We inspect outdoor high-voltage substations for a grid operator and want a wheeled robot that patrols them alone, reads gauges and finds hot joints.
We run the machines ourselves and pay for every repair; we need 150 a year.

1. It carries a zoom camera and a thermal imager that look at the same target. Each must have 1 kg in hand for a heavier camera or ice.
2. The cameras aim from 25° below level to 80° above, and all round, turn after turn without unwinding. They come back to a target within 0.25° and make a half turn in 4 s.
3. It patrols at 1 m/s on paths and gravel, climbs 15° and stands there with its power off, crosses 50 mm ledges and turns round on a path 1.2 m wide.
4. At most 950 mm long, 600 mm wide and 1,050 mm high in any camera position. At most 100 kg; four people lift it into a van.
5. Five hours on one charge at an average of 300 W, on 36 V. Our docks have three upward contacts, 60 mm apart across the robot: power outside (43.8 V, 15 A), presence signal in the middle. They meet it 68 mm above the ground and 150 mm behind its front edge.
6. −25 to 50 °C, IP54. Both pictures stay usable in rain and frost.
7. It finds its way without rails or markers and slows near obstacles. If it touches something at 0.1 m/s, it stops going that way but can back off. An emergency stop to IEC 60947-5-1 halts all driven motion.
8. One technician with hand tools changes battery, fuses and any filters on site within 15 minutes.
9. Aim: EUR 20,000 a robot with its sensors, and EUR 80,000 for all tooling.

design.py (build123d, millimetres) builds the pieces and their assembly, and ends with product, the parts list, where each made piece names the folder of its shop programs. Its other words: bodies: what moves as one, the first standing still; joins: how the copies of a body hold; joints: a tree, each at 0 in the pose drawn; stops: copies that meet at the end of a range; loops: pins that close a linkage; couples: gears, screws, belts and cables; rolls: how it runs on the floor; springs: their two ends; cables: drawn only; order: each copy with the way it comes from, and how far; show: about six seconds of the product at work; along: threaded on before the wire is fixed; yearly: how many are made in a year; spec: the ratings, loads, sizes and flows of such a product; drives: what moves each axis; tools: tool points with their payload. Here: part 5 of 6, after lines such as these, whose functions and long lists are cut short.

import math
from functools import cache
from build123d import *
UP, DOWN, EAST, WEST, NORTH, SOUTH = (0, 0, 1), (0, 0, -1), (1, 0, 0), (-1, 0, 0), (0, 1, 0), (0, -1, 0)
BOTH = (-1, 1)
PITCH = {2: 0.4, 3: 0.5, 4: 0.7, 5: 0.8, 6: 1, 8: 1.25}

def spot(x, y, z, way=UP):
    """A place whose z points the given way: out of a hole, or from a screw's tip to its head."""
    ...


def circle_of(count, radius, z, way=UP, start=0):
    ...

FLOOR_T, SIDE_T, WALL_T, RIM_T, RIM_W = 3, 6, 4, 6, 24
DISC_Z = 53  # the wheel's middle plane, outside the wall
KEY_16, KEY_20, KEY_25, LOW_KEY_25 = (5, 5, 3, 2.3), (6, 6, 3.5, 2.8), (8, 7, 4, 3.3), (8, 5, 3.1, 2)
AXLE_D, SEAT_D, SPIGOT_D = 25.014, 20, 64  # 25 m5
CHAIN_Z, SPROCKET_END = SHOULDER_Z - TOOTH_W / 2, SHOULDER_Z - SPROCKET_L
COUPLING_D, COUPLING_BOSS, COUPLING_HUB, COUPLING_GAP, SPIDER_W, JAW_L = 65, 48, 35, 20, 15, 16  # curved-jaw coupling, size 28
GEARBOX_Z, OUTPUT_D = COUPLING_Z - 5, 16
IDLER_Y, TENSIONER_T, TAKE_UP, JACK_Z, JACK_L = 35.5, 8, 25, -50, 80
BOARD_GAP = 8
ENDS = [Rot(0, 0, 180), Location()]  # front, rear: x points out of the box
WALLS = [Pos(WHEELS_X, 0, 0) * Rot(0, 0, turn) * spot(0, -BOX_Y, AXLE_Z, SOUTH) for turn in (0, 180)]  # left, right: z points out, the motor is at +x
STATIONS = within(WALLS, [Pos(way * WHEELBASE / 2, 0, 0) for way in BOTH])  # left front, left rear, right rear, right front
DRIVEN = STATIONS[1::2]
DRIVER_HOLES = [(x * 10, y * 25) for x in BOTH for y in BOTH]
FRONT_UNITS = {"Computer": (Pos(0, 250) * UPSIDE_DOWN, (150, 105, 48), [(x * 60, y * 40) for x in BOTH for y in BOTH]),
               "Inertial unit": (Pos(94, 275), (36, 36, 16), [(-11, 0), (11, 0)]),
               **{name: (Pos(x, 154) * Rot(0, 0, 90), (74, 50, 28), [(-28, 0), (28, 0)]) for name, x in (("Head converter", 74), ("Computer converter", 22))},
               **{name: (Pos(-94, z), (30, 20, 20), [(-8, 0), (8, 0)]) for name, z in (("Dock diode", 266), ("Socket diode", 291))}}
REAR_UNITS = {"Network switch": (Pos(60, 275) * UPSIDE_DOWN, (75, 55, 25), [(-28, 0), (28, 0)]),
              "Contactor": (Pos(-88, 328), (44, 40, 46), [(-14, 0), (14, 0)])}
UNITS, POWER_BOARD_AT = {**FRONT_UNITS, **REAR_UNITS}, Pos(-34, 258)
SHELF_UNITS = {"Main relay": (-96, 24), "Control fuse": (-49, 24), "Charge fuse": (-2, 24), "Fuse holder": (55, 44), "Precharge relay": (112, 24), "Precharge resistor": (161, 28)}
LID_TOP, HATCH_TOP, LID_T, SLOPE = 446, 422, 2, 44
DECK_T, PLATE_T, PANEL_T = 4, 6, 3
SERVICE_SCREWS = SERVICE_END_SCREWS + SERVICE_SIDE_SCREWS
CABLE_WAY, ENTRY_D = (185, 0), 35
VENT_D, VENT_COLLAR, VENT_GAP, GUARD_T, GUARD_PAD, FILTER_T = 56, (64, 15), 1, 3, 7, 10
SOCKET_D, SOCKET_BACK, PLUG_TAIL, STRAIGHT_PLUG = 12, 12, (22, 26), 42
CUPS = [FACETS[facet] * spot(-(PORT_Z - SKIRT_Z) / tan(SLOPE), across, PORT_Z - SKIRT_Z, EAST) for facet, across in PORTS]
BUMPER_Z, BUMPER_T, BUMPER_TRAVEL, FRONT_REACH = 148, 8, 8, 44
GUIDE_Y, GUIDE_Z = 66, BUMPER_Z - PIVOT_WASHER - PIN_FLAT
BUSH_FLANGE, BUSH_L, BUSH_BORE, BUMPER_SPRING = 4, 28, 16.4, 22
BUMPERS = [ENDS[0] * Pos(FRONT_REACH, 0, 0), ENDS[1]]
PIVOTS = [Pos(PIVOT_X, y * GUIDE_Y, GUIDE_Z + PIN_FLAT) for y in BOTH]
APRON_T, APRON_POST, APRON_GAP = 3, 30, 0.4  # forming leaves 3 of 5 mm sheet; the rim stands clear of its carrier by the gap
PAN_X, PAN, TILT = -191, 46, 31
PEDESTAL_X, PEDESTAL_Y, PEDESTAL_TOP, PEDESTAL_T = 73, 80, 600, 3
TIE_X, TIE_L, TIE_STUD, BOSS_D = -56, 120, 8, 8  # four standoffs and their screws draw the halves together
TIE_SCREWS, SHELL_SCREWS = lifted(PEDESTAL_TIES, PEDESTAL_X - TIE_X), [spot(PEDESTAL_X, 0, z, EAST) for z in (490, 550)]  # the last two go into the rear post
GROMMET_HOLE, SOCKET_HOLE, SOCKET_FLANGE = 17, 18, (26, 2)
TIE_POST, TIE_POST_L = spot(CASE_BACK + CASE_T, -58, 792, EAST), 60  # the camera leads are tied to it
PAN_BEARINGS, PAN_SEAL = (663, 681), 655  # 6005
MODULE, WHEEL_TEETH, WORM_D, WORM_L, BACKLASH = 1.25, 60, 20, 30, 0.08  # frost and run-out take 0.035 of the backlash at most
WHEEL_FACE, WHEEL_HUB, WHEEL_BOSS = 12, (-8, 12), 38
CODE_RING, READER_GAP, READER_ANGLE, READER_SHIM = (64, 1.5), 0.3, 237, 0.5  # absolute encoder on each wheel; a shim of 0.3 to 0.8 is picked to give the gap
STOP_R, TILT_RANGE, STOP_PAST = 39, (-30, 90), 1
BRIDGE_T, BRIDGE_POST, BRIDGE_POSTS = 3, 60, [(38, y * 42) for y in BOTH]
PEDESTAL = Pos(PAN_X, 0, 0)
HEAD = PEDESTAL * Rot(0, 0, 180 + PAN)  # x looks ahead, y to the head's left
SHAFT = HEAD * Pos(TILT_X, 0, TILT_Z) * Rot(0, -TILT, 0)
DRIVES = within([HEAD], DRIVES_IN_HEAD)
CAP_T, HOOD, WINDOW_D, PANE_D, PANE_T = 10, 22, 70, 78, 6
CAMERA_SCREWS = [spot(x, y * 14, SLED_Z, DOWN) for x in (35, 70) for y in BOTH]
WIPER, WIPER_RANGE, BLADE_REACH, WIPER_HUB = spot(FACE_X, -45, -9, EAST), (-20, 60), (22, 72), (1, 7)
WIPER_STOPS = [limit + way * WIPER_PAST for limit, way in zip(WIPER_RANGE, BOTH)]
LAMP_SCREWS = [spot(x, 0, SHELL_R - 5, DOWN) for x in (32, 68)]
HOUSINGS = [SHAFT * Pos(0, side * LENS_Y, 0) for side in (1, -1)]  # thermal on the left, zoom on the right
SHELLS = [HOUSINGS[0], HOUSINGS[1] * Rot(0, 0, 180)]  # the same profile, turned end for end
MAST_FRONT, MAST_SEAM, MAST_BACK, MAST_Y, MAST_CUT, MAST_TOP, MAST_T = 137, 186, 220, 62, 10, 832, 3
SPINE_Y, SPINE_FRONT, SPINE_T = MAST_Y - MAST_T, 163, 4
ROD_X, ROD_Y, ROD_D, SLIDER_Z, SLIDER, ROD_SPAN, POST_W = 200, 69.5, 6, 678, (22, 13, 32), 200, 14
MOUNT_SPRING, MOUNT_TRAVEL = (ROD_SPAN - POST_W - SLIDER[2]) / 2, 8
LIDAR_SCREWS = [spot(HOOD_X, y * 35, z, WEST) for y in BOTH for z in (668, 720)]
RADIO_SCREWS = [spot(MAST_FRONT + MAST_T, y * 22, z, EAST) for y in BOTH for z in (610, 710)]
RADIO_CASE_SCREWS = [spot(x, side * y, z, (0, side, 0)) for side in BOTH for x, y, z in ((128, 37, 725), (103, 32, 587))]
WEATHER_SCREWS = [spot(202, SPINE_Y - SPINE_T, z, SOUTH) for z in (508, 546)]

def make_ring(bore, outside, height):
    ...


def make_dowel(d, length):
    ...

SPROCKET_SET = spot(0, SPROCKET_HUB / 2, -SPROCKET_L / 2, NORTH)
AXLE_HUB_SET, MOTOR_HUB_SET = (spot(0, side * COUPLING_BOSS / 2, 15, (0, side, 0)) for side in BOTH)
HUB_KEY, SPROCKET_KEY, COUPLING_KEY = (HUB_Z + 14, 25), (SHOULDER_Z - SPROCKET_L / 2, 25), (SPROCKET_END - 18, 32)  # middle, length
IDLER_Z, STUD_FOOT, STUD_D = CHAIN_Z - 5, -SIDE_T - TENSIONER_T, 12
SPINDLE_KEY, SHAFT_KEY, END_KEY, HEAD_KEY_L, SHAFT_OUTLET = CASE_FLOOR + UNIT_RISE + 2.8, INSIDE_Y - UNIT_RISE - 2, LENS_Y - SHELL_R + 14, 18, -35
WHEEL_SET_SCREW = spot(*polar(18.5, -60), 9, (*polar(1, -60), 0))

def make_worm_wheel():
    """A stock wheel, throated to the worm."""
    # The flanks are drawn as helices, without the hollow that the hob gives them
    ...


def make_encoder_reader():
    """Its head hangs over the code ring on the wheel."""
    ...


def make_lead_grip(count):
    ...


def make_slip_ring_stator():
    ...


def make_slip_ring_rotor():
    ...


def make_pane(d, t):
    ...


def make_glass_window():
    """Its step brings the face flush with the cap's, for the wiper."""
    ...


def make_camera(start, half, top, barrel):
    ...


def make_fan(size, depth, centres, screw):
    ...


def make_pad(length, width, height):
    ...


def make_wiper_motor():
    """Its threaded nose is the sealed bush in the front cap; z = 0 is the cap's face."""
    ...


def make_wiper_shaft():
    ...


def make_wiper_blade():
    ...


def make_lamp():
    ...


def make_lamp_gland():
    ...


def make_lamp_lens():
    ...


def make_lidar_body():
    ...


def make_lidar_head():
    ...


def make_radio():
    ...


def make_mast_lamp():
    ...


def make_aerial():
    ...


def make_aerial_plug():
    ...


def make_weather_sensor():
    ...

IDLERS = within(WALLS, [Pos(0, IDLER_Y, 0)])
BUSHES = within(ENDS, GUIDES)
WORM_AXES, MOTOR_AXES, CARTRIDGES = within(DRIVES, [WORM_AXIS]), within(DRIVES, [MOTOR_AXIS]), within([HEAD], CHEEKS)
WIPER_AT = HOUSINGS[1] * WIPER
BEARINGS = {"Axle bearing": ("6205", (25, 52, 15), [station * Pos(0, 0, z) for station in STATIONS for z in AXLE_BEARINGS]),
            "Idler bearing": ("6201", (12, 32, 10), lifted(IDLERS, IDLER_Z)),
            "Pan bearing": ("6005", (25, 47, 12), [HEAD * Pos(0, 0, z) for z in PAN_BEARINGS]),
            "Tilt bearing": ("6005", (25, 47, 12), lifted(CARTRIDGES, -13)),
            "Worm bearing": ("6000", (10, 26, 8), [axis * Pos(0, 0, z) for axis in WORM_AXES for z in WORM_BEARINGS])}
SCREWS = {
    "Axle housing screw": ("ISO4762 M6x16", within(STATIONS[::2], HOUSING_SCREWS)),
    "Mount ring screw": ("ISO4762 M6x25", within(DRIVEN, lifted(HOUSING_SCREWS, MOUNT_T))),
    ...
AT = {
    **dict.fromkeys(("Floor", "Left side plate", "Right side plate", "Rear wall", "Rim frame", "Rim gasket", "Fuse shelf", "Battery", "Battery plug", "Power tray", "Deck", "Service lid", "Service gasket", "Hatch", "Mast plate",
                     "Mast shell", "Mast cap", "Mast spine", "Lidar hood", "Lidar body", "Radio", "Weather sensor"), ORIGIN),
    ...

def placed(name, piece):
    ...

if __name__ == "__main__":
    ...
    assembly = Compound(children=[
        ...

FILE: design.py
        *placed("Worm wheel", make_worm_wheel()),  # Worm wheel
        *placed("Code ring", make_ring(WHEEL_BOSS + 0.05, *CODE_RING)),  # Code ring
        *placed("Encoder reader", make_encoder_reader()),  # Encoder reader
        *placed("Slip ring stator", make_slip_ring_stator()),  # Slip ring stator
        *placed("Slip ring rotor", make_slip_ring_rotor()),  # Slip ring rotor
        *placed("Glass window", make_glass_window()),  # Glass window
        *placed("Germanium window", make_pane(46, 4)),  # Germanium window
        *placed("Zoom camera", make_camera(14, 25, 29, 50)),  # Zoom camera
        *placed("Thermal camera", make_camera(14, 24, 22, 46)),  # Thermal camera
        *placed("Fan", make_fan(40, 10, 32, 3)),  # Fan
        *placed("Heater", make_pad(30, 40, 3)),  # Heater
        *placed("Window heater", make_ring(54, 68, 1)),  # Window heater
        *placed("Desiccant", make_pad(28, 40, 12)),  # Desiccant
        *placed("Wiper motor", make_wiper_motor()),  # Wiper motor
        *placed("Wiper shaft", make_wiper_shaft()),  # Wiper shaft
        *placed("Wiper blade", make_wiper_blade()),  # Wiper blade
        *placed("Park switch", make_pane(4, CAP_T)),  # Park switch
        *placed("Park magnet", make_dowel(2, WIPER_HUB[1] - WIPER_HUB[0])),  # Park magnet
        *placed("Thermal lead grip", make_lead_grip(2)),  # Thermal lead grip
        *placed("Zoom lead grip", make_lead_grip(4)),  # Zoom lead grip
        *placed("Lamp", make_lamp()),  # Lamp
        *placed("Lamp lens", make_lamp_lens()),  # Lamp lens
        *placed("Lamp gland", make_lamp_gland()),  # Lamp gland
        *placed("Lidar body", make_lidar_body()),  # Lidar body
        *placed("Lidar head", make_lidar_head()),  # Lidar head
        *placed("Radio", make_radio()),  # Radio
        *placed("Mast lamp", make_mast_lamp()),  # Mast lamp
        *placed("Aerial", make_aerial()),  # Aerial
        *placed("Aerial plug", make_aerial_plug()),  # Aerial plug
        *placed("Weather sensor", make_weather_sensor()),  # Weather sensor
    ])


# ---------------------------------------------------------------- pieces
def made(name, material, finish, **more):
    return {name: {"folder": name.lower().replace(" ", "_"), "material": material, "finish": finish, **more}}


def bought(name, what, material, finish, grams, threads=(), **more):
    return {name: {"bought": what, "material": material, "finish": finish, "grams": grams, **({"threads": list(threads)} if threads else {}), **more}}


def thread(d, pitch, start, end, male=True, place=Location()):
    return {"male": male, "d": d, "pitch": pitch, "from": xyz(place, 0, 0, start), "to": xyz(place, 0, 0, end)}


def tapped(places, d, depth, below=0):
    return [thread(d, PITCH[d], -below, -below - depth, False, place) for place in places]


def xyz(place, x=0, y=0, z=0):
    return [round(v, 3) for v in (place * Pos(x, y, z)).position]


def toward(place, way=UP):
    return [round(v, 5) + 0.0 for v in ((place * Pos(*way)).position - place.position).normalized()]


def panel_nut(name, d, across, height, grams):
    return bought(name, f"thin panel nut M{d}x1.5, hexagon {across}, {height} thick, brass", "brass", "nickel", grams, [thread(d, 1.5, 0, height, False)])


def standoff(name, d, across, length, grams):
    return bought(name, f"hexagon standoff M{d} x {length}, female-female, {across} across flats, brass", "brass", "nickel", grams,
                  tapped([Pos(0, 0, length), spot(0, 0, 0, DOWN)], d, 10) if length > 20 else tapped([Pos(0, 0, length)], d, length))


def grommet(name, what, grams):
    return bought(name, what, "rubber", "black rubber", grams, flexible=True)


def connector(name, what):
    return {**bought(f"{name} socket", what, "brass", "nickel", 12, [thread(SOCKET_D, 1, -SOCKET_BACK, 0)]), **bought(f"{name} plug", what, "plastic", "black plastic", 9)}


def unit(name, what, finish, grams, holes=None):
    return bought(name, what, "plastic" if "plastic" in finish else "aluminium", finish, grams, tapped([spot(x, y, 0, DOWN) for x, y in holes or UNITS[name][2]], 4, 8))


DARK, YELLOW_ZINC = "#17191b anodised aluminium", "#b3ab62 zinc steel"
SHEET, BAR, PROFILE, CASTING, STEEL, STAINLESS, SHAFTING = "aluminium 5052-H32", "aluminium 6061-T6", "aluminium 6063-T6", "aluminium A356", "steel C45", "stainless steel 304", "stainless steel 420"
BLACK, BLUE, WHITE, IVORY, BRIGHT = "#17191b paint", "#2b5680 paint", "#e9e8dc paint", "#e9e8dc plastic", "aluminium"
GEARMOTOR = "servo gear motor 36 V 400 W with right-angle planetary gearbox 40:1, 75 rpm and 46 N m at its output, encoder and 0.6 N m spring-applied brake"
PACK = "lithium iron phosphate battery 36 V 50 Ah with management board, thermistor, heater, four ears and two straps"
STEPPER = "hybrid stepper motor NEMA 17, 48 long, 24 V 2 A, 0.55 N m"
STOP = "mushroom emergency stop switch, 22 mm hole, 40 mm head, two NC contacts 3 A"
POWER = "latching metal push button 30 mm, 60 V DC 1 A, IP67"
SONAR = "ultrasonic range sensor 12 V, 40 kHz, 19 mm body, bedded in sealant, IP67"
SLIP_RING = "capsule slip ring 22 mm, 18 ways, 2 A, four pairs of them for Ethernet"
WIPER_DRIVE = "DC gear motor 16 mm, 24 V 2 W, 256:1, with encoder and sealed M8 nose"
LAMP = "LED spot lamp 24 V 6 W, IP67"
LIDAR = "lidar scanner 270 degrees, 20 m, 24 V 8 W, Ethernet, IP67"
AERIAL_NAME = "whip aerial 2.4 GHz with ground disc and M6 plug"
HEAD_PLUG = "circular connector M12, 17 poles, IP67, flange socket with gasket, and angled plug moulded to one 7.5 mm cable"
HEAD_LEAD_PLUG = "circular connector M12, 17 poles, IP67, panel socket with straight plug"
DECK_PLUG = "circular connector M12, 4 poles, keyed, IP67, panel socket with angled plug"
COAX_PLUG = "coaxial connector TNC, 50 ohm, IP67, panel socket M12x1 with angled plug"
FILTER = "fan filter for a 60 mm fan: guard, mat and clip-on cover, IP54"
GROMMET = "push-in grommet, {} mm hole, {}, for {} mm sheet"
ENTRY = "split push-in cable entry grommet, {} mm hole, for {} mm plate, pierced for each cable, IP54"
GRIP = "slit sealing insert 14.4 x 10 of a cable gland, {} ways"
KEY = "parallel key DIN6885 A {} x {} x {}, steel C45"
JAW_HUB = "curved-jaw coupling hub, size 28, steel, bore {} with keyway"
LIP_SEAL = "rotary shaft seal {} x {} x 7, type AS with dust lip, nbr"

PIECES = {
    **made("Floor", SHEET, BLACK), **made("Left side plate", SHEET, BLACK), **made("Right side plate", SHEET, BLACK), **made("Front wall", SHEET, BLACK), **made("Rear wall", SHEET, BLACK),
    **made("Rim frame", SHEET, BLACK), **made("Rim gasket", "foam", "black foam"), **made("Ledge", SHEET, BLACK), **made("Fuse shelf", SHEET, BLACK), **made("Tray pad", SHEET, BLACK), **made("Gasket spacer", SHEET, BRIGHT),
    **made("Axle housing", BAR, DARK), **made("Drive axle", SHAFTING, "stainless steel"), **made("Idle axle", SHAFTING, "stainless steel"),
    **made("Wheel hub", STEEL, YELLOW_ZINC), **made("Rim half", "steel DC01", "#eef1f3 paint"), **made("Mount ring", BAR, BRIGHT), **made("Motor post", BAR, BRIGHT), **made("Gearbox plate", BAR, BRIGHT),
    **made("Tensioner plate", "mild steel S235", "zinc steel", threads=[thread(8, 1.25, STUD_FOOT, -SIDE_T, False, Pos(0, IDLER_Y, 0))]),
    **made("Tensioner stud", STEEL, "blackened steel", threads=[thread(8, 1.25, STUD_FOOT + 2, -6.1)]),
    **made("Computer tray", SHEET, BRIGHT), **made("Power tray", SHEET, BRIGHT), **made("Power board", "FR4", "green"), **made("Head board", "FR4", "green"),
    **made("Contact block", "acetal (POM)", "black plastic"), **made("Contact washer", "acetal (POM)", "black plastic"), **made("Charge contact", "brass C360", "brass"),
    **made("Deck", SHEET, BLACK), **made("Deck post", BAR, BRIGHT), **made("Bulkhead", SHEET, BLACK), **made("Service lid", SHEET, BLACK), **made("Service gasket", "foam", "black foam"),
    **made("Vent collar", SHEET, BLACK), **made("Vent gasket", "foam", "black foam"), **made("Foot gasket", "foam", "black foam"),
    **made("Cowl", SHEET, BLUE), **made("Hatch", SHEET, BLUE), **made("Sonar cup", "ASA", "black plastic"), **made("Pedestal plate", BAR, BRIGHT), **made("Mast plate", BAR, BRIGHT),
    **made("Guide bush", "brass C360", "brass"), **made("Front guide pin", SHAFTING, "stainless steel"), **made("Rear guide pin", SHAFTING, "stainless steel"),
    **made("Bumper spring", STAINLESS, "stainless steel"), **made("Switch flag", STAINLESS, "stainless steel"), **made("Switch bracket", STAINLESS, "stainless steel"), **made("Pivot washer", STAINLESS, "stainless steel"),
    **made("Bumper plate", BAR, BLACK), **made("Bumper strip", "rubber EPDM", "black rubber"), **made("Apron", "ASA", "#17191b plastic"), **made("Apron carrier", SHEET, BLACK),
    **made("Pedestal post", BAR, BRIGHT), **made("Pedestal front", "ASA", IVORY), **made("Pedestal rear", "ASA", IVORY), **made("Head foot", BAR, WHITE),
    **made("Head case", CASTING, WHITE), **made("Head cheek", BAR, WHITE), **made("Head cover", CASTING, WHITE), **made("Cover gasket", "foam", "black foam"),
    **made("Pan spindle", SHAFTING, "stainless steel", threads=[thread(24, 1.5, 714.5, 723)]), **made("Pan nut", STEEL, "blackened steel", threads=[thread(24, 1.5, 0, 7, False)]),
    **made("Pan sleeve", BAR, WHITE), **made("Pan spacer", BAR, BRIGHT), **made("Bearing spacer", BAR, BRIGHT), **made("Tilt spacer", BAR, BRIGHT), **made("Tilt cartridge", BAR, BRIGHT),
    **made("Tilt shaft", SHAFTING, "stainless steel"), **made("Tilt hub", BAR, WHITE), **made("Worm", "alloy steel 42CrMo4", "steel"),
    **made("Worm carrier", BAR, BRIGHT), **made("Motor plate", SHEET, BRIGHT), **made("Reader shim", STAINLESS, "stainless steel"), **made("Ring bridge", STAINLESS, "stainless steel"),
    **made("Housing tray", PROFILE, WHITE), **made("Thermal cover", PROFILE, WHITE), **made("Zoom cover", PROFILE, WHITE), **made("Seam gasket", "foam", "black foam"),
    **made("Thermal front cap", CASTING, WHITE), **made("Zoom front cap", CASTING, WHITE), **made("Rear cap", BAR, WHITE),
    **made("Window clamp", STAINLESS, "stainless steel"), **made("Thermal bezel", BAR, DARK), **made("Sled", SHEET, BRIGHT),
    **made("Wiper hub", BAR, DARK), **made("Wiper arm", "stainless spring steel 301", "blackened steel", flexible=True),
    **made("Mast shell", SHEET, BLACK), **made("Mast cap", SHEET, BLACK), **made("Mast spine", SHEET, BLACK), **made("Mast cleat", BAR, BRIGHT),
    **made("Rod post", BAR, BRIGHT), **made("Aerial post", BAR, BRIGHT), **made("Guide rod", STAINLESS, "stainless steel"),
    **made("Slider", "brass C360", "brass"), **made("Top slider", "acetal (POM)", "black plastic"), **made("Mount spring", STAINLESS, "stainless steel"), **made("Lidar hood", SHEET, WHITE),

    **{name: {"bought": f"{size} with nylon locking patch", "finish": "stainless steel"} for name, (size, _) in SCREWS.items()},
    **{f"{name} {ring}": {"bought": f"BEARING {number}"} for name, (number, _, _) in BEARINGS.items() for ring in ("inner", "outer")},
    **bought("Axle washer", "heavy washer DIN 6340, 13 x 35 x 5, hardened", "steel", YELLOW_ZINC, 32), "Axle nut": {"bought": "ISO10511 M12x1.5", "finish": YELLOW_ZINC},
    "Guide bush nut": {"bought": "ISO4035 M16x1.5"}, "Contact nut": {"bought": "ISO4032 M6"},
    "Mast lamp nut": {"bought": "ISO4035 M8x0.75"}, "Cheek dowel": {"bought": "ISO2338 4x16", "finish": "stainless steel"}, "Stop dowel": {"bought": "ISO2338 5x10", "finish": "stainless steel"},
    "Tensioner washer": {"bought": "ISO7089 M6"}, "Jack nut": {"bought": "ISO4032 M8"}, "Hub shaft seal": {"bought": "ORING 25x4"}, "Hub boss seal": {"bought": "ORING 35.5x1.5"},
    **bought("Pivot screw", "shoulder screw 6 x 12, M5, ISO 7379, stainless, with locking patch", "stainless steel", "stainless steel", 6.3, [thread(5, 0.8, -2.4, -9.5)]),
    **bought("Worm shim", "shim ring 19 x 26 x 0.5, steel, DIN 988", "steel", "steel", 1), **bought("Tilt shim", "shim ring 25 x 31 x 0.5, steel", "steel", "steel", 1),
    "Wiper stop pin": {"bought": "ISO2338 3x10", "finish": "stainless steel"},
    "Fan nut": {"bought": "ISO4032 M3"}, "Window seal": {"bought": "ORING 73x1.5"}, "Pin seal": {"bought": "ORING 7.5x1.5"}, "Lidar stop nut": {"bought": "ISO7040 M5"},

    "Spigot seal": {"bought": "ORING 61x2"}, "Bush seal": {"bought": "ORING 14x1.5"}, "Contact block seal": {"bought": "ORING 12.5x1"}, "Contact stud seal": {"bought": "ORING 4.5x1"},
    "Handle nut": {"bought": "CLINCH M5"}, "Service lid nut": {"bought": "CLINCH M5"}, "Knob nut": {"bought": "CLINCH M6"},
    **bought("Outlet bush", "polyamide push-in cable bush 10 x 12 x 8", "plastic", "black plastic", 0.3),
    **bought("Contact lug", "crimp ring terminal M6, 2.5 mm2", "copper", "tin", 2), **bought("Slip ring sleeve", "silicone hose 7.5 x 14.5, 11.5 long", "silicone", "black rubber", 1.6),
    **bought("Axle seal", LIP_SEAL.format(25, 40), "rubber", "black rubber", 11.8), **bought("Tilt seal", LIP_SEAL.format(25, 40), "rubber", "black rubber", 11.8),
    **bought("Pan seal", LIP_SEAL.format(30, 47), "rubber", "black rubber", 15),
    **bought("Axle circlip", "bore circlip DIN 472 52 x 2, groove 55 x 2.15", "spring steel", "blackened steel", 8.8, flexible=True),
    **bought("Idler circlip", "shaft circlip DIN 471 12 x 1, groove 11.5 x 1.1", "spring steel", "blackened steel", 0.5, flexible=True),
    **bought("Hub key", KEY.format(*KEY_20[:2], HUB_KEY[1]), "steel", "steel", 6.7), **bought("Sprocket key", KEY.format(*KEY_20[:2], SPROCKET_KEY[1]), "steel", "steel", 6.7),
    **bought("Coupling key", KEY.format(*KEY_20[:2], COUPLING_KEY[1]), "steel", "steel", 8.7), **bought("Pan key", KEY.format(*KEY_25[:2], HEAD_KEY_L), "steel", "steel", 7.2),
    **bought("Tilt key", KEY.format(*KEY_25[:2], HEAD_KEY_L), "steel", "steel", 7.2), **bought("Tilt hub key", KEY.format(*LOW_KEY_25[:2], HEAD_KEY_L), "steel", "steel", 5.1),
    **bought("Tyre", "ribbed tyre 4.10/3.50-6, filled with polyurethane foam", "rubber", "#1d1f21 rubber", 1500),
    **bought("Drive sprocket", "sprocket 08B-1, 19 teeth, bore 20, keyway 6", "steel", "steel", 610, tapped([SPROCKET_SET], 6, 20)),
    **bought("Idler sprocket", "idler sprocket 08B-1, 15 teeth, bore 32 for a ball bearing", "steel", "steel", 105),
    **bought("Drive chain", "roller chain 08B-1, simplex, self-lubricating, 74 pitches with connecting link, 17.8 kN", "steel", "grey steel", 658),
    **bought("Axle coupling hub", JAW_HUB.format(SEAT_D), "steel", "blackened steel", 585, tapped([AXLE_HUB_SET], 6, 14)),
    **bought("Motor coupling hub", JAW_HUB.format(OUTPUT_D), "steel", "blackened steel", 615, tapped([MOTOR_HUB_SET], 6, 16)),
    **bought("Coupling spider", "spider for curved-jaw coupling, size 28, polyurethane 98 Shore A, 160 N m, 320 N m peak", "polyurethane", "#c0281e plastic", 28),
    **bought("Worm wheel", "worm wheel module 1.25, 60 teeth, throated for a 20 mm worm of one start, bore 25 H7 with keyway 8, tin bronze", "bronze", "bronze", 460, tapped([WHEEL_SET_SCREW], 4, 6.5, -0.5)),
    **bought("Drive motor", GEARMOTOR, "steel", "dark grey paint", 3200, tapped(circle_of(4, 35, 0, UP, 45), 5, 10)), **bought("Drive output", GEARMOTOR, "steel", "steel", 100),
    **bought("Battery", PACK, "steel", "#3c6e9e paint", 16000), **bought("Battery plug", PACK, "plastic", "grey plastic", 30),
    **unit("Servo driver", "servo driver 24 to 60 V, 15 A, 40 A peak, CAN, safe torque off, brake output with its own 24 V feed, two direction limit inputs", "dark grey paint", 450, DRIVER_HOLES),
    **unit("Computer", "fanless industrial computer 12 V 25 W, CAN, RS-485, Ethernet, USB, WLAN, isolated 24 V I/O with watchdog output", DARK, 950),
    **unit("Network switch", "Ethernet switch, 5 ports, 12 V 3 W", "grey paint", 150),
    **unit("Inertial unit", "inertial measuring unit 5 V, USB", "#c0281e paint", 35), **unit("Head converter", "DC converter 36 V to 24 V, 6.3 A", BRIGHT, 200),
    **unit("Computer converter", "DC converter 36 V to 12 V, 6 A", BRIGHT, 200), **unit("Contactor", "DC contactor 60 V 80 A, coil 24 V 3 W, with mirror contact and terminal boots", "black plastic", 190),
    **bought("Fuse holder", "covered fuse holder with 40 A 58 V fuse", "plastic", "black plastic", 45), **bought("Control fuse", "covered fuse holder with 15 A 58 V slow fuse", "plastic", "black plastic", 15),
    **bought("Charge fuse", "covered fuse holder with 20 A 58 V fuse", "plastic", "black plastic", 15), **bought("Main relay", "DC relay 60 V 30 A, coil 36 V 1.2 W, with flanges", "plastic", "black plastic", 30),
    **bought("Precharge relay", "DC relay 60 V 10 A, coil 24 V 0.5 W, with flanges", "plastic", "black plastic", 20), **bought("Precharge resistor", "wirewound resistor 15 ohm 25 W in an aluminium case", "aluminium", BRIGHT, 25),
    **unit("Dock diode", "ideal diode module 60 V 20 A", DARK, 25), **unit("Socket diode", "ideal diode module 60 V 20 A", DARK, 25),
    **bought("Vent fan", "fan 60 x 25 mm, 24 V 3 W, 50 m3/h, IP55, with thermostat", "plastic", "black plastic", 65), **bought("Vent filter", FILTER, "plastic", "black plastic", 6),
    **bought("Filter cover", FILTER, "plastic", "black plastic", 12), **bought("Drain plug", "membrane drain plug M12x1, IP66", "plastic", "black plastic", 2, [thread(12, 1, -FLOOR_T, 0)]),
    **connector("Deck", DECK_PLUG), **connector("Head lead", HEAD_LEAD_PLUG), **connector("Coax", COAX_PLUG), **standoff("Tie post", 3, 5.5, TIE_POST_L, 12),
    **bought("Pedestal tie", "hexagon standoff M4 x 120, male-female, 7 across flats, aluminium", "aluminium", BRIGHT, 14, [thread(4, 0.7, 0, -TIE_STUD), *tapped([Pos(0, 0, TIE_L)], 4, 10)]),
    **standoff("Power board standoff", 3, 5.5, BOARD_GAP, 1.4), **standoff("Head board standoff", 3, 5.5, BOARD_GAP, 1.4), **standoff("Apron standoff", 4, 7, APRON_POST, 9), **standoff("Bridge standoff", 4, 7, BRIDGE_POST, 20),
    **bought("Stop button", STOP, "plastic", "black plastic", 14, [thread(22, 1.5, -13, 0)]), **bought("Stop button head", STOP, "plastic", "#c0281e plastic", 14),
    **bought("Stop contacts", STOP, "plastic", "grey plastic", 28), **panel_nut("Stop button nut", 22, 27, 3, 6),
    **bought("Power button", POWER, "stainless steel", "chrome", 70, [thread(30, 1.5, -20, 0)]), **bought("Power button cap", POWER, "plastic", "black plastic", 8), **panel_nut("Power button nut", 30, 36, 4, 14),
    **bought("Charge socket", "charging socket 3 poles 60 V 20 A, M20, with cap", "zinc", "black plastic", 45, [thread(20, 1.5, -14, 0)]), **panel_nut("Charge socket nut", 20, 24, 3, 5),
    **bought("Breather", "membrane vent plug M12x1.5, IP67", "plastic", "black plastic", 3, [thread(12, 1.5, -11, 0)]), **panel_nut("Breather nut", 12, 15, 2.8, 2),
    **bought("Sonar", SONAR, "plastic", "#55595c plastic", 10), **bought("Sonar face", SONAR, "aluminium", "#d9dcdc paint", 2),
    **bought("Handle", "bow handle with feet for M5 screws, 100 mm centres, 1000 N", "stainless steel", "chrome", 80),
    **bought("Hatch knob", "star knob 32, M6x12 stud, DIN 6336", "plastic", "black plastic", 14, [thread(6, 1, 0, -12)]),
    **grommet("Front cable entry", ENTRY.format(ENTRY_D, PLATE_T), 11), **grommet("Rear cable entry", ENTRY.format(ENTRY_D, PLATE_T), 11), **grommet("Wall cable entry", ENTRY.format(12, WALL_T), 1.2),
    **grommet("Cowl grommet", GROMMET.format(12, "blind", LID_T), 0.9), **grommet("Aerial grommet", GROMMET.format(12, "slit, 3 mm bore", LID_T), 0.9),
    **grommet("Pedestal grommet", ENTRY.format(GROMMET_HOLE, PEDESTAL_T), 1.8), **grommet("Mast grommet", ENTRY.format(12, SPINE_T), 1),
    **grommet("Thermal lead grip", GRIP.format(2), 1.7), **grommet("Zoom lead grip", GRIP.format(4), 1.6),
    **bought("Bumper switch", "sealed microswitch 20 mm, 3 A 30 V, long-stroke pin plunger", "plastic", "black plastic", 2),
    **bought("Head socket", HEAD_PLUG, "brass", "nickel", 28), **bought("Head plug", HEAD_PLUG, "plastic", "black plastic", 14),
    **bought("Stepper", STEPPER, "steel", "blackened steel", 360, tapped([Pos(x * 15.5, y * 15.5, 0) for x in BOTH for y in BOTH], 3, 4.5)), **bought("Stepper shaft", STEPPER, "steel", "steel", 4.5),
    **bought("Worm pulley", "timing pulley GT2, 40 teeth, 6 mm belt, bore 8", "aluminium", BRIGHT, 15, tapped([spot(9, 0, 3.5, EAST)], 3, 5)),
    **bought("Motor pulley", "timing pulley GT2, 20 teeth, 6 mm belt, bore 5", "aluminium", BRIGHT, 6, tapped([spot(8, 0, 3.5, EAST)], 3, 5.5)),
    **bought("Head belt", "timing belt round-tooth 2 mm, 6 wide, endless, 158 long, 79 teeth", "rubber", "black rubber", 1.3, flexible=True),
    **bought("Code ring", "magnetic code ring 38 x 64 for an absolute encoder, self-adhesive", "steel", "blackened steel", 18),
    **bought("Encoder reader", "absolute magnetic encoder reader 5 V, 17 bits, SSI, side flange", "plastic", "black plastic", 6),
    **bought("Slip ring stator", SLIP_RING, "plastic", "black plastic", 22), **bought("Slip ring rotor", SLIP_RING, "plastic", "black plastic", 5),
    **bought("Glass window", "stepped window 78 x 10, coated float glass", "glass", "clear", 109), **bought("Germanium window", "window 46 x 4, germanium, hard carbon coated", "germanium", "#23262e plastic", 35),
    **bought("Zoom camera", "block camera 1080p, 30x zoom, 12 V 6 W, Ethernet", "steel", "dark grey paint", 380, tapped(CAMERA_SCREWS, 3, 6, 2)),
    **bought("Thermal camera", "thermal imager 640 x 480, autofocus, 12 V 4 W, Ethernet", "aluminium", DARK, 420, tapped(CAMERA_SCREWS, 3, 6, 2)),
    **bought("Fan", "fan 40 mm, 12 V 1 W", "plastic", "black plastic", 14), **bought("Heater", "heating pad 24 V 8 W with thermostat and thermal fuse, self-adhesive", "silicone", "#b5482a rubber", 6),
    **bought("Window heater", "ring heating foil 54 x 68, 24 V 8 W with thermostat and thermal fuse, self-adhesive", "silicone", "black rubber", 3),
    **bought("Desiccant", "silica gel cartridge 10 g, self-adhesive", "plastic", "white plastic", 12),
    **bought("Wiper motor", WIPER_DRIVE, "steel", "steel", 55, [thread(8, 1.25, -CAP_T, 0)]), **bought("Wiper shaft", WIPER_DRIVE, "steel", "steel", 1),
    **bought("Wiper blade", "wiper rubber with a steel spine, 50 long", "rubber", "black rubber", 1.2),
    **bought("Park switch", "Hall switch 4 x 10, 5 V, potted, IP67", "plastic", "black plastic", 0.3), **bought("Park magnet", "rod magnet 2 x 6, samarium cobalt", "steel", "nickel", 0.15),
    **bought("Lamp", LAMP, "aluminium", WHITE, 240, tapped(LAMP_SCREWS, 4, 9, 5)), **bought("Lamp lens", LAMP, "plastic", "chrome", 4),
    **bought("Lamp gland", "cable gland M8, for a 3 mm cable, IP68", "plastic", "black plastic", 2, [thread(8, 1.25, -5, 0)]),
    **bought("Lidar body", LIDAR, "aluminium", "#d9dcdc paint", 750, tapped(LIDAR_SCREWS, 4, 8, MAST_T)), **bought("Lidar head", LIDAR, "plastic", "black plastic", 350),
    **bought("Radio", "outdoor wireless bridge 5.8 GHz, 12 V 7 W, Ethernet", "plastic", "black plastic", 520, tapped(RADIO_SCREWS, 4, 8, MAST_T) + tapped(RADIO_CASE_SCREWS, 3, 7)),
    **bought("Mast lamp", "LED status lamp 12 V, M8", "brass", "chrome", 6, [thread(8, 0.75, -18, 0)]),
    **bought("Aerial", AERIAL_NAME, "steel", "#6f7477 paint", 90, [thread(6, 1, -POST_W - 8, -POST_W + 3)]), **bought("Aerial plug", AERIAL_NAME, "brass", "black plastic", 12, [thread(6, 1, -10, 0, False)]),
    **bought("Weather sensor", "temperature, humidity and noise sensor 12 V, RS-485", "plastic", "black plastic", 160, tapped(WEATHER_SCREWS, 4, 8, SPINE_T))}


# ---------------------------------------------------------------- what moves, and what holds what
def share(k, of, *names):
    """The copies that belong to the k-th of several like assemblies."""
    return [f"{name}-{n + 1}" for name in names for n in range(k * len(AT[name]) // of, (k + 1) * len(AT[name]) // of)]


def every(*names):
    return share(0, 1, *names)


def pairs(first, second, how):
    """Joins each copy of the second name to the copy of the first that carries it."""
    return [[copy, f"{first}-{n * len(AT[first]) // len(AT[second]) + 1}", how] for n, copy in enumerate(every(second))]


WHEELS = ("left front wheel", "left rear wheel", "right rear wheel", "right front wheel")
IDLER_NAMES, BUMPER_NAMES, AXES = ("left chain idler", "right chain idler"), ("front bumper", "rear bumper"), ("pan", "tilt")
AXLE_COPIES = ["Idle axle-1", "Drive axle-1", "Idle axle-2", "Drive axle-2"]
GUIDE_PINS = every("Front guide pin", "Rear guide pin")
PIN_NAMES = [f"{name} {pin}" for name in BUMPER_NAMES for pin in ("hinge pin", "slot pin")]
SLIDES = [BUMPER_NAMES[0], PIN_NAMES[1], BUMPER_NAMES[1], PIN_NAMES[3]]

BODIES = {
    "chassis": ["Floor-1"],
    **{name: [AXLE_COPIES[k]] + share(k, 4, "Axle bearing inner", "Hub key", "Sprocket key", "Wheel hub", "Axle washer", "Axle nut", "Rim half", "Tyre", "Wheel bolt", "Drive sprocket", "Sprocket set screw")
       + share(k // 2, 2, "Axle coupling hub", "Motor coupling hub", "Coupling spider", "Coupling key", "Axle hub set screw", "Motor hub set screw", "Drive output") * (k % 2) for k, name in enumerate(WHEELS)},
    **{name: share(k, 2, "Idler bearing outer", "Idler sprocket") for k, name in enumerate(IDLER_NAMES)},
    **{name: [GUIDE_PINS[k]] + share(k, 4, "Switch flag", "Flag screw", "Pin seal", "Pivot screw") + share(k // 2, 2, "Pivot washer")[k % 2::2] for k, name in enumerate(PIN_NAMES)},
    **{name: share(k, 2, "Bumper plate", "Bumper strip") for k, name in enumerate(BUMPER_NAMES)},
    "head": every("Head case", "Head cheek", "Head cover", "Cover gasket", "Head cover screw", "Cheek screw", "Cheek dowel", "Pan sleeve", "Sleeve screw", "Pan seal", "Pan bearing outer", "Tie post", "Tie post screw",
                  "Tilt cartridge", "Cartridge screw", "Tilt seal", "Tilt bearing outer", "Worm carrier", "Worm carrier screw", "Worm bearing outer", "Motor plate", "Motor plate screw", "Stepper",
                  "Stepper screw", "Head belt", "Worm shim", "Encoder reader", "Reader shim", "Reader screw", "Ring bridge", "Bridge standoff", "Bridge post screw", "Bridge screw", "Slip ring stator", "Slip ring screw",
                  "Head board", "Head board standoff", "Head board post screw", "Head board screw"),
    **{f"{axis} worm": share(k, 2, "Worm", "Worm bearing inner", "Worm pulley", "Worm pulley set screw") for k, axis in enumerate(AXES)},
    **{f"{axis} rotor": share(k, 2, "Stepper shaft", "Motor pulley", "Motor pulley set screw") for k, axis in enumerate(AXES)},
    "cameras": share(1, 2, "Worm wheel", "Code ring", "Wheel set screw") + every(
        "Tilt shaft", "Outlet bush", "Thermal lead grip", "Zoom lead grip", "Tilt shim", "Tilt key", "Tilt hub key", "Wiper stop pin", "Park switch",
        "Tilt spacer", "Tilt bearing inner", "Tilt hub", "Tilt hub screw", "Tilt hub set screw", "Stop dowel", "Housing tray", "Thermal cover", "Zoom cover", "Thermal front cap",
        "Zoom front cap", "Front cap screw", "Rear cap", "Rear cap screw", "Window clamp", "Window clamp screw", "Window seal", "Thermal bezel", "Germanium window", "Glass window", "Sled", "Sled screw",
        "Thermal camera", "Zoom camera", "Camera screw", "Fan", "Fan screw", "Fan nut", "Heater", "Window heater", "Desiccant", "Hub shaft seal", "Hub boss seal", "Seam gasket", "Wiper motor", "Lamp", "Lamp lens", "Lamp gland", "Lamp screw"),
    "wiper": every("Wiper shaft", "Wiper hub", "Wiper arm", "Wiper arm screw", "Wiper blade", "Wiper set screw", "Park magnet"),
    "lidar": every("Lidar hood", "Lidar body", "Lidar head", "Lidar screw", "Slider", "Top slider", "Slider screw")}

WALL_COPIES = every("Left side plate", "Front wall", "Right side plate", "Rear wall")
JOINS = [
    *[[wall, other, "weld"] for wall, beside in zip(WALL_COPIES, WALL_COPIES[1:] + WALL_COPIES[:1]) for other in ("Floor-1", "Rim frame-1", beside)], ["Mast cap-1", "Mast shell-1", "weld"],
    *pairs("Deck", "Bulkhead", "weld"), *pairs("Floor", "Tray pad", "weld"), *[[ledge, wall, "weld"] for ledge, wall in zip(every("Ledge"), WALL_COPIES[::2])],
    *pairs("Deck", "Vent collar", "weld"), *pairs("Left side plate", "Fuse shelf", "weld"),
    # The clinch nuts hold by the sheet that flows into their groove, and the lip seals by their oversize; both are drawn at their nominal sizes
    *pairs("Deck", "Handle nut", "press"), *pairs("Deck", "Service lid nut", "press"), *pairs("Deck", "Knob nut", "press"),
    *[[ring, AXLE_COPIES[n // 2], "press"] for n, ring in enumerate(every("Axle bearing inner"))],
    *pairs("Axle housing", "Axle seal", "press"), *pairs("Pan sleeve", "Pan seal", "press"), *pairs("Tilt cartridge", "Tilt seal", "press"), *pairs("Tilt cartridge", "Tilt bearing outer", "press"),
    *pairs("Pan sleeve", "Pan bearing outer", "press"), *pairs("Cowl", "Cowl grommet", "snap"), ["Aerial grommet-1", "Cowl-2", "snap"],
    *pairs("Pedestal plate", "Front cable entry", "snap"), *pairs("Mast plate", "Rear cable entry", "snap"), *pairs("Zoom front cap", "Wiper stop pin", "press"),
    *pairs("Tilt shaft", "Thermal lead grip", "press"), *pairs("Tilt shaft", "Zoom lead grip", "press"),
    *pairs("Front wall", "Wall cable entry", "snap"), *pairs("Pedestal rear", "Pedestal grommet", "snap"), *pairs("Mast spine", "Mast grommet", "snap"),
    *pairs("Worm", "Worm bearing inner", "press"), *pairs("Idler sprocket", "Idler bearing outer", "press"), *pairs("Head case", "Cheek dowel", "press"), ["Stop dowel-1", "Tilt hub-2", "press"],
    *pairs("Tilt shaft", "Outlet bush", "press"), *pairs("Pan spindle", "Slip ring sleeve", "press"), *pairs("Slip ring rotor", "Slip ring sleeve", "press"), *pairs("Cowl", "Sonar cup", "glue"), *pairs("Bumper plate", "Bumper strip", "glue"),
    # Gaskets, code rings, heaters and desiccants are self-adhesive; the sonars are bedded in sealant, the keys of the tilt hubs in retaining compound
    *pairs("Rim frame", "Rim gasket", "glue"), *pairs("Housing tray", "Seam gasket", "glue"), *pairs("Deck", "Service gasket", "glue"), *pairs("Head case", "Cover gasket", "glue"),
    *pairs("Vent collar", "Vent gasket", "glue"), *pairs("Head foot", "Foot gasket", "glue"), *pairs("Zoom front cap", "Park switch", "glue"), *pairs("Wiper hub", "Park magnet", "glue"),
    *[[sonar, seat, "glue"] for sonar, seat in zip(every("Sonar"), every("Sonar cup") + ["Apron-1"] * 2 + ["Pedestal front-1"] * 4)],
    *pairs("Worm wheel", "Code ring", "glue"), ["Window heater-1", "Thermal bezel-1", "glue"], ["Window heater-2", "Glass window-1", "glue"], *pairs("Tilt shaft", "Tilt hub key", "glue"),
    *pairs("Sled", "Heater", "glue"), *pairs("Sled", "Desiccant", "glue"), *pairs("Thermal bezel", "Germanium window", "glue"), *pairs("Wiper arm", "Wiper blade", "glue")]


def joint(name, on, moves, place, way=UP, kind="hinge", **more):
    return {"name": name, "type": kind, "on": on, "moves": moves, "at": xyz(place), "axis": toward(place, way), **more}


BUMPER_SWING = round(math.degrees(math.atan2(BUMPER_TRAVEL, 2 * GUIDE_Y)), 2)
JOINTS = [
    *[joint(name, "chassis", name, station * Pos(0, 0, DISC_Z), UP if k < 2 else DOWN) for k, (name, station) in enumerate(zip(WHEELS, STATIONS))],
    *[joint(name, "chassis", name, idler * Pos(0, 0, CHAIN_Z)) for name, idler in zip(IDLER_NAMES, IDLERS)],
    *[joint(name, "chassis", pin, bush, DOWN, "slide", range=[0, BUMPER_TRAVEL]) for name, pin, bush in zip(SLIDES, PIN_NAMES, BUSHES)],
    *[joint(f"{name} swing", PIN_NAMES[2 * k], name, BUMPERS[k] * PIVOTS[0], range=[0, BUMPER_SWING]) for k, name in enumerate(BUMPER_NAMES)],
    joint("pan", "chassis", "head", HEAD * Pos(0, 0, PAN_BEARINGS[0])),
    joint("tilt", "head", "cameras", SHAFT, SOUTH, range=[limit - TILT for limit in TILT_RANGE]),
    *[joint(f"{axis} {part}", "head", f"{axis} {part}", places[k]) for k, axis in enumerate(AXES) for part, places in (("worm", WORM_AXES), ("rotor", MOTOR_AXES))],
    joint("wiper", "cameras", "wiper", WIPER_AT, range=WIPER_STOPS),
    joint("lidar mount", "chassis", "lidar", Pos(ROD_X, 0, SLIDER_Z), UP, "slide", range=[-MOUNT_TRAVEL, MOUNT_TRAVEL])]

LOOPS = [{"between": [name, PIN_NAMES[2 * k + 1]], "at": xyz(BUMPERS[k] * PIVOTS[1]), "axis": list(UP), "type": "slot", "along": list(NORTH)} for k, name in enumerate(BUMPER_NAMES)]

STOPS = [
    *[{"joint": name, "at": at, "between": [copy, f"Guide bush-{k + 1}"]} for k, name in enumerate(SLIDES) for at, copy in ((0, f"Switch flag-{k + 1}"), (BUMPER_TRAVEL, GUIDE_PINS[k]))],
    *[{"joint": "wiper", "at": at, "between": ["Wiper hub-1", pin]} for at, pin in zip(WIPER_STOPS, every("Wiper stop pin"))],
    *[{"joint": "lidar mount", "at": way * MOUNT_TRAVEL, "between": ["Lidar hood-1", "Lidar stop screw-1"]} for way in BOTH]]

COUPLES = [
    *[{"follows": WHEELS[2 * k], "drive": WHEELS[2 * k + 1], "between": share(k, 2, "Drive sprocket"), "belt": f"Drive chain-{k + 1}"} for k in (0, 1)],
    *[{"follows": name, "drive": WHEELS[2 * k + 1], "between": [f"Idler sprocket-{k + 1}", f"Drive sprocket-{2 * k + 2}"], "belt": f"Drive chain-{k + 1}", "crossed": True} for k, name in enumerate(IDLER_NAMES)],
    *[{"follows": f"{axis} worm", "drive": axis, "ratio": way * WHEEL_TEETH, "between": share(k, 2, "Worm", "Worm wheel")} for k, (axis, way) in enumerate(zip(AXES, (1, -1)))],
    *[{"follows": f"{axis} rotor", "drive": f"{axis} worm", "between": share(k, 2, "Motor pulley", "Worm pulley"), "belt": f"Head belt-{k + 1}"} for k, axis in enumerate(AXES)]]

SPRINGS = [
    *[{"copy": copy, "from": ["chassis", xyz(place)], "to": [PIN_NAMES[n], xyz(place, z=BUMPER_SPRING)]} for n, (copy, place) in enumerate(zip(every("Bumper spring"), BUSHES))],
    *[{"copy": copy, "from": [("chassis", "lidar")[n % 2], xyz(place)], "to": [("lidar", "chassis")[n % 2], xyz(place, z=MOUNT_SPRING)]} for n, (copy, place) in enumerate(zip(every("Mount spring"), AT["Mount spring"]))]]

# One gearmotor turns both wheels of its side. Its brake gives 24 N m there: enough to stand on 20 degrees, too little to lift the rear wheels.
# Each worm locks itself, so pan and tilt need no brake.
MOTORS = [
    *[{"joint": WHEELS[2 * k + 1], "by": share(k, 2, "Drive motor", "Drive output"), "rated": 46, "peak": 90, "speed": 450, "brake": True} for k in (0, 1)],
    *[{"joint": axis, "by": share(k, 2, "Stepper", "Stepper shaft"), "rated": rated, "peak": 1.5 * rated, "speed": speed} for k, (axis, rated, speed) in enumerate(zip(AXES, (8, 10), (60, 30)))],
    {"joint": "wiper", "by": every("Wiper motor", "Wiper shaft"), "rated": 0.15, "peak": 0.3, "speed": 110}]


# ---------------------------------------------------------------- order of assembly
OUT_OF_BOX, OUT_OF_HEAD = (0, 0, 300), [130 * v for v in toward(HEAD, SOUTH)]


def place_of(copy):
    name, number = copy.rsplit("-", 1)
    return AT[name][int(number) - 1]


def step(copies, way=UP, travel=40, frame=None):
    """The copies go in together, from the given way in the first one's own frame, or in the frame named."""
    return [{"put": copies, "from": toward(frame or place_of(copies[0]), way), "travel": travel}]


def put(name, k=0, of=1, way=UP, travel=30, then=None):
    """A step for each direction that the copies come from; then is a further move, out of the box that they lie in."""
    ways = {}
    for copy in share(k, of, name):
        ways.setdefault(tuple(toward(place_of(copy), way)), []).append(copy)
    return [{"put": copies, **({"path": [[travel * v for v in direction], list(then)]} if then else {"from": list(direction), "travel": travel})} for direction, copies in ways.items()]


def put_bearing(name, n, way=UP, travel=30):
    return step([f"{name} inner-{n + 1}", f"{name} outer-{n + 1}"], way, travel)


def group(name, *steps):
    first, *rest = [one for some in steps for one in some]
    return [{"group": name, "steps": [{"put": first["put"]}, *rest]}]


def put_group(name, frame, *moves):
    """Each move is a shift in the given frame, from the group's place outward."""
    return [{"put": ["@" + name], "path": [[round(v * Vector(move).length, 3) for v in toward(frame, move)] for move in moves]}]


def put_sonars(numbers):
    return [one for n in numbers for one in step([f"Sonar-{n + 1}", f"Sonar face-{n + 1}"], travel=20)]


def put_sealed(copies, seals, way, travel):
    """Each copy gets its O-ring, over its leading end, and then goes in from the given way."""
    steps = []
    for copy, seal in zip(copies, seals):
        name = copy.lower().replace("-", " ")
        steps += group(name, step([copy]), step([seal], [-v for v in way])) + put_group(name, place_of(copy), [travel * v for v in way])
    return steps


def axle_unit(k):
    shaft, name, mount, side = f"axle {k + 1}", f"axle unit {k + 1}", f"motor mount {k + 1}", k // 2
    fixing = put("Axle housing screw", side, 2, travel=65, then=OUT_OF_BOX)
    if k % 2:
        fixing = [*group(mount, put("Mount ring", side, 2), put("Motor post", side, 2, DOWN), put("Motor post screw", 2 * side, 4)),
                  *put_group(mount, STATIONS[k], (0, 0, -90), (0, 300, 0)), *put("Mount ring screw", side, 2, travel=170, then=OUT_OF_BOX)]
    return [*group(shaft, step([AXLE_COPIES[k]]), put_bearing("Axle bearing", 2 * k, DOWN, 100), put_bearing("Axle bearing", 2 * k + 1, UP, 90)),
            *group(name, put("Axle housing", k, 4), put("Axle seal", k, 4, travel=70), put_group(shaft, STATIONS[k], (0, 0, -120)), put("Axle circlip", k, 4, DOWN, 90), put("Spigot seal", k, 4, DOWN, 110)),
            *put_group(name, STATIONS[k], (0, 0, 110)), *fixing, *put("Sprocket key", k, 4, travel=10), *put("Drive sprocket", k, 4, DOWN, 40 + 90 * (k % 2), OUT_OF_BOX),
            *put("Sprocket set screw", k, 4, then=(0, -30 * BOTH[side], 300))]


def wheel_drive(k):
    idler, tensioner, motor = f"idler {k + 1}", f"tensioner {k + 1}", f"gearmotor {k + 1}"
    return [*group(idler, put("Idler sprocket", k, 2), put_bearing("Idler bearing", k)),
            *group(tensioner, put("Tensioner plate", k, 2), put("Tensioner stud", k, 2, DOWN), put_group(idler, WALLS[k], (0, 0, -40)), put("Idler circlip", k, 2, DOWN)),
            *put_group(tensioner, WALLS[k], (0, 0, -70), (0, 240, 0)), *put("Tensioner washer", k, 2, travel=70, then=OUT_OF_BOX), *put("Tensioner screw", k, 2, travel=70, then=OUT_OF_BOX),
            {"put": share(k, 2, "Drive chain"), "in_place": "opened"},
            *group(f"jack {k + 1}", put("Jack screw", k, 2), put("Jack nut", k, 2, DOWN, 70)), *put_group(f"jack {k + 1}", Location(), (0, 0, 55), (0, -30 * BOTH[k], 0), (0, 0, 150)),
            *put("Coupling key", k, 2, travel=10), *put("Axle coupling hub", k, 2, travel=40), *put("Axle hub set screw", k, 2), *put("Coupling spider", k, 2, DOWN),
            *group(motor, put("Gearbox plate", k, 2), step(share(k, 2, "Drive motor", "Drive output"), DOWN, 50), put("Gearbox screw", k, 2), put("Motor coupling hub", k, 2, travel=40), put("Motor hub set screw", k, 2)),
            *put_group(motor, DRIVEN[k], (0, 0, -JAW_L - 0.6), (0, 300, 0)), *put("Motor post screw", 2 * k + 1, 4)]


def bumper(k):
    name, pins = BUMPER_NAMES[k], (2 * k, 2 * k + 1)
    switches = [one for n in pins for one in (*group(f"switch {n + 1}", put("Switch bracket", n, 4), put("Bumper switch", n, 4, NORTH), put("Switch screw", n, 4)),
                                              *put_group(f"switch {n + 1}", BUSHES[n], (0, 0, -30), (0, 300, 0)))]
    return [*put_sealed(share(k, 2, "Guide bush"), share(k, 2, "Bush seal"), UP, 30), *switches, *put("Guide bush nut", k, 2, then=OUT_OF_BOX, travel=40), *put("Bumper spring", k, 2),
            *group(name, put("Bumper plate", k, 2), put("Bumper strip", k, 2, EAST), put("Pivot washer", 2 * k, 4, DOWN), step([GUIDE_PINS[n] for n in pins], SOUTH),
                   put("Pivot washer", 2 * k + 1, 4), put("Pivot screw", k, 2), put("Pin seal", k, 2, DOWN)),
            *put_group(name, ENDS[k], (150, 0, 0)), *put("Switch flag", k, 2, DOWN, 10, OUT_OF_BOX), *put("Flag screw", k, 2, travel=15, then=OUT_OF_BOX)]


def lid_end(k):
    cowl, cups = f"cowl {k + 1}", range(len(CUPS) * k, len(CUPS) * (k + 1))
    return [*[one for n in cups for one in group(f"cup {n + 1}", step([f"Sonar cup-{n + 1}"]), put_sonars([n]))],
            *group(cowl, put("Cowl", k, 2), *[step([copy]) for copy in every("Cowl grommet", "Aerial grommet")[2 * k:2 * k + 2]],
                   *[put_group(f"cup {n + 1}", AT["Sonar cup"][n], (0, -60, 0)) for n in cups]),
            *put_group(cowl, ENDS[k], (0, 0, 90)), *put("Cowl screw", k, 2), *put("Handle", k, 2), *put("Handle screw", k, 2)]


def through_hand_hole(k):
    """With cowl, pedestal or mast in place, the leads are plugged in and the filter is clipped on from under the hatch."""
    plugs = [copy for copy in every("Deck plug", "Coax plug") if place_of(copy).position.X * BOTH[k] > 0]
    return [{"put": copies, "path": [[0, 0, lift], [-150 * BOTH[k], 0, 0], [0, 300, 0]]} for copies, lift in ((plugs, 1), (share(k, 2, "Filter cover"), GUARD_T + 1))]


def worm_unit(k):
    """The belt is laid round its two loose pulleys, and the three go onto the shafts together."""
    belt = f"{AXES[k]} belt"
    return [*group(belt, put("Worm pulley", k, 2), put("Motor pulley", k, 2), [{"put": share(k, 2, "Head belt"), "in_place": "wound"}]),
            *group(f"{AXES[k]} drive", put("Worm carrier", k, 2), put_bearing("Worm bearing", 2 * k, travel=80), put("Worm", k, 2, travel=80), put_bearing("Worm bearing", 2 * k + 1, travel=40),
                   put("Worm shim", k, 2), put("Motor plate", k, 2, EAST), put("Motor plate screw", k, 2), put("Reader shim", k, 2), put("Encoder reader", k, 2), put("Reader screw", k, 2),
                   step(share(k, 2, "Stepper", "Stepper shaft"), DOWN, 30), put("Stepper screw", k, 2), put_group(belt, DRIVES[k], (30, 0, 0)),
                   put("Worm pulley set screw", k, 2, travel=10), put("Motor pulley set screw", k, 2, travel=10))]


def cartridge(k):
    return group(f"cartridge {k + 1}", put("Tilt cartridge", k, 2), put("Tilt seal", k, 2), put_bearing("Tilt bearing", k, DOWN))


def camera_housing(k):
    side, frame = ("Thermal", "Zoom")[k], HOUSINGS[k]
    hub, tray, sled, cover, cap = (f"{side.lower()} {part}" for part in ("hub", "tray", "sled", "cover", "cap"))
    window = put("Glass window", way=DOWN) if k else [*group("thermal window", put("Thermal bezel"), put("Germanium window", way=DOWN)), *put_group("thermal window", frame, (-20, 0, 0))]
    wiper = [*put("Park switch", way=DOWN), *step(every("Wiper motor", "Wiper shaft"), DOWN),
             *group("wiper arm", put("Wiper hub"), put("Park magnet"), put("Wiper arm"), put("Wiper arm screw"), put("Wiper blade", way=DOWN)),
             *put_group("wiper arm", frame, (30, 0, 0)), *put("Wiper set screw", travel=6), *put("Wiper stop pin")]
    lamp = [*step(every("Lamp", "Lamp lens")), *put("Lamp screw"), *put("Lamp gland")]
    return [*group(hub, put("Tilt hub", k, 2), put("Hub shaft seal", k, 2, DOWN), put("Hub boss seal", k, 2), put("Stop dowel", way=DOWN) * k),
            *group(tray, put("Housing tray", k, 2), put_group(hub, SHELLS[k], (0, -40, 0)), put("Tilt hub screw", k, 2), put("Seam gasket", k, 2)),
            *put_group(tray, SHELLS[k], (0, 40, 0)), *step([f"Tilt hub key-{k + 1}"], NORTH, 25, SHELLS[k]), *put("Tilt hub set screw", k, 2, travel=120), *step([f"{side} lead grip-1"], NORTH, 25, SHELLS[k]),
            *group(sled, put("Sled", k, 2), put(f"{side} camera"), put("Camera screw", k, 2), put("Fan", k, 2, travel=10), put("Fan screw", k, 2), put("Fan nut", k, 2), put("Heater", k, 2), put("Desiccant", k, 2)),
            *put_group(sled, frame, (0, 0, 100)), *put("Sled screw", k, 2), *group(cover, put(f"{side} cover"), lamp * k), *put_group(cover, frame, (0, 0, 60)),
            *group(cap, put(f"{side} front cap"), put("Window seal", k, 2, DOWN), window, put("Window clamp", k, 2, WEST), put("Window clamp screw", k, 2), put("Window heater", k, 2, DOWN), wiper * k),
            *put_group(cap, frame, (70, 0, 0)), *put("Front cap screw", k, 2), *put("Rear cap", k, 2, WEST), *put("Rear cap screw", k, 2)]


def wheel(k):
    name = f"wheel {k + 1}"
    return [*put("Hub key", k, 4, travel=10), *put("Wheel hub", k, 4, travel=50), *put("Axle washer", k, 4), *put("Axle nut", k, 4),
            *group(name, put("Tyre", k, 4), put("Rim half", k, 4, travel=60)), *put_group(name, STATIONS[k], (0, 0, 90)), *put("Wheel bolt", k, 4)]


def each(steps, count=2):
    return [one for k in range(count) for one in steps(k)]


ORDER = [
    {"put": ["Floor-1"]}, *[one for wall in WALL_COPIES[:3] for one in step([wall])], *put("Rear wall", way=EAST, travel=120),
    *put("Tray pad"), *[one for ledge in every("Ledge") for one in step([ledge], SOUTH)], *put("Fuse shelf", way=NORTH),
    *put("Rim frame"), *put("Drain plug"),
    *each(axle_unit, 4), *each(wheel_drive),
    *put_sealed(every("Contact block"), every("Contact block seal"), DOWN, 30), *put_sealed(every("Charge contact"), every("Contact stud seal"), DOWN, 45),
    *[one for name, k, of in (("Contact washer", 0, 1), ("Contact nut", 0, 2), ("Contact lug", 0, 1), ("Contact nut", 1, 2)) for one in put(name, k, of, travel=40, then=(30, 0, 300))], *put("Wall cable entry"),
    *group("apron", put("Apron carrier"), put("Apron standoff"), put("Apron post screw"), put("Apron", travel=50), put("Apron screw"), put_sonars((10, 11))),
    *put_group("apron", ENDS[0], (120, 0, 0)), *put("Apron carrier screw", travel=40, then=OUT_OF_BOX), *each(bumper), *put("Servo driver", travel=300), *put("Driver screw"),
    *step(every("Stop button", "Stop button head")), *put("Stop button nut", then=OUT_OF_BOX), *put("Stop contacts", way=DOWN, then=OUT_OF_BOX), *step(every("Power button", "Power button cap")),
    *put("Power button nut", travel=50, then=OUT_OF_BOX), *put("Charge socket"), *put("Charge socket nut", then=OUT_OF_BOX), *put("Breather"), *put("Breather nut", then=OUT_OF_BOX),
    *[one for name in SHELF_UNITS for one in put(name, travel=40)], *put("Shelf screw", travel=40),
    *group("computer tray", put("Computer tray"), *[put(name) for name in FRONT_UNITS], put("Front unit screw")), *put_group("computer tray", Location(), (0, 0, 45), (60, 0, 0), OUT_OF_BOX),
    *group("power tray", put("Power tray"), *[put(name) for name in REAR_UNITS], put("Rear unit screw"), put("Power board standoff"), put("Power board screw", 0, 2), put("Power board"), put("Power board screw", 1, 2)),
    *put_group("power tray", Location(), (0, 0, 45), (-60, 0, 0), OUT_OF_BOX), *put("Tray foot screw"), *put("Tray ear screw"), *put("Rim gasket"), *step(every("Gasket spacer")[len(SERVICE_SCREWS):]),
    *group("deck", put("Deck"), put("Bulkhead"), put("Vent collar"), put("Service lid nut"), put("Knob nut"), put("Handle nut"), put("Deck socket"), put("Head lead socket"), put("Coax socket"),
           put("Deck post"), put("Deck post screw"), put("Service gasket"), put("Vent gasket"), put("Vent filter"), put("Filter screw"), step(every("Vent fan"), DOWN), put("Vent screw", travel=45)),
    *put_group("deck", Location(), (0, 0, 40)), *put("Deck screw"), *each(lid_end),

    *group("pedestal base", put("Pedestal plate"), put("Pedestal post"), put("Pedestal post screw")), *put_group("pedestal base", PEDESTAL, (0, 0, 30)), *put("Foot plate screw", 0, 2),
    *put("Head lead plug", travel=220), *put("Front cable entry"),
    *group("pedestal shell", put("Pedestal front"), put_sonars(range(12, 16)), put("Pedestal tie"), put("Pedestal rear", way=EAST, travel=80), step(every("Pedestal screw")[:len(TIE_SCREWS)]), put("Pedestal grommet")),
    *put_group("pedestal shell", PEDESTAL, (0, 0, 160)), *step(every("Pedestal screw")[len(TIE_SCREWS):]),
    *group("pan sleeve", put("Pan sleeve"), put_bearing("Pan bearing", 0, DOWN), put("Bearing spacer"), put_bearing("Pan bearing", 1), put("Pan seal", way=DOWN)),
    *each(cartridge), *each(worm_unit),
    *group("pan wheel", put("Worm wheel", 0, 2), put("Wheel set screw", 0, 2), put("Code ring", 0, 2)),
    *group("tilt shaft", put("Tilt shaft"), put("Tilt key", travel=10), put("Worm wheel", 1, 2, DOWN, 100), put("Wheel set screw", 1, 2), put("Code ring", 1, 2, travel=150), put("Tilt spacer", travel=80),
           put("Tilt shim", way=DOWN, travel=70), put("Outlet bush")),

    *group("slip ring", put("Ring bridge"), step(every("Slip ring stator", "Slip ring rotor")), put("Slip ring screw"), put("Slip ring sleeve", way=DOWN)),
    *group("cheek", put("Head cheek"), put_group("cartridge 2", CARTRIDGES[1], (0, 0, -20)), put("Cartridge screw", 1, 2)),
    *group("head board", put("Head board"), put("Head board standoff", way=DOWN), put("Head board screw")),
    # The foot is screwed down while nothing stands over it. The pan mesh is set on a mandrel, and the case then goes down over the spindle.
    *group("foot", put("Head foot"), put("Pan spindle"), put("Spindle screw"), put("Foot gasket", way=DOWN)), *put_group("foot", PEDESTAL, (0, 0, 30)), *put("Head foot screw"),
    *group("head", put("Head case"), put("Cheek dowel", way=DOWN), put("Bridge standoff"), put("Bridge post screw"), put_group("pan sleeve", HEAD, (0, 0, -40)), put("Sleeve screw"),
           put("Pan spacer", travel=40), put_group("pan wheel", HEAD, (0, 0, 40), (0, -130, 0)), put_group("head board", HEAD, (15, 0, 0), (0, -130, 0)), put("Head board post screw"),
           put_group("cartridge 1", CARTRIDGES[0], (0, 0, -20), (0, 0, -140)), put("Cartridge screw", 0, 2), put_group("tilt shaft", HEAD, (0, -190, 0)),
           put_group("pan drive", DRIVES[0], (0, -10, 0), (120, 0, 0)), put("Worm carrier screw", 0, 2)),
    *put_group("head", PEDESTAL, (0, 0, 80)), *put("Pan key", way=EAST, travel=30, then=OUT_OF_HEAD), *put("Pan nut", travel=15, then=OUT_OF_HEAD), *put("Pan nut set screw", travel=12),
    *put_group("slip ring", HEAD, (0, 0, 9), (0, -130, 0)), *put("Bridge screw"), *put("Head socket"), *put("Head socket screw"), *put("Head plug"),
    *put_group("tilt drive", DRIVES[1], (0, -70, 0)), *put("Worm carrier screw", 1, 2), *step(every("Tie post"), SOUTH, 30, HEAD), *put("Tie post screw"),
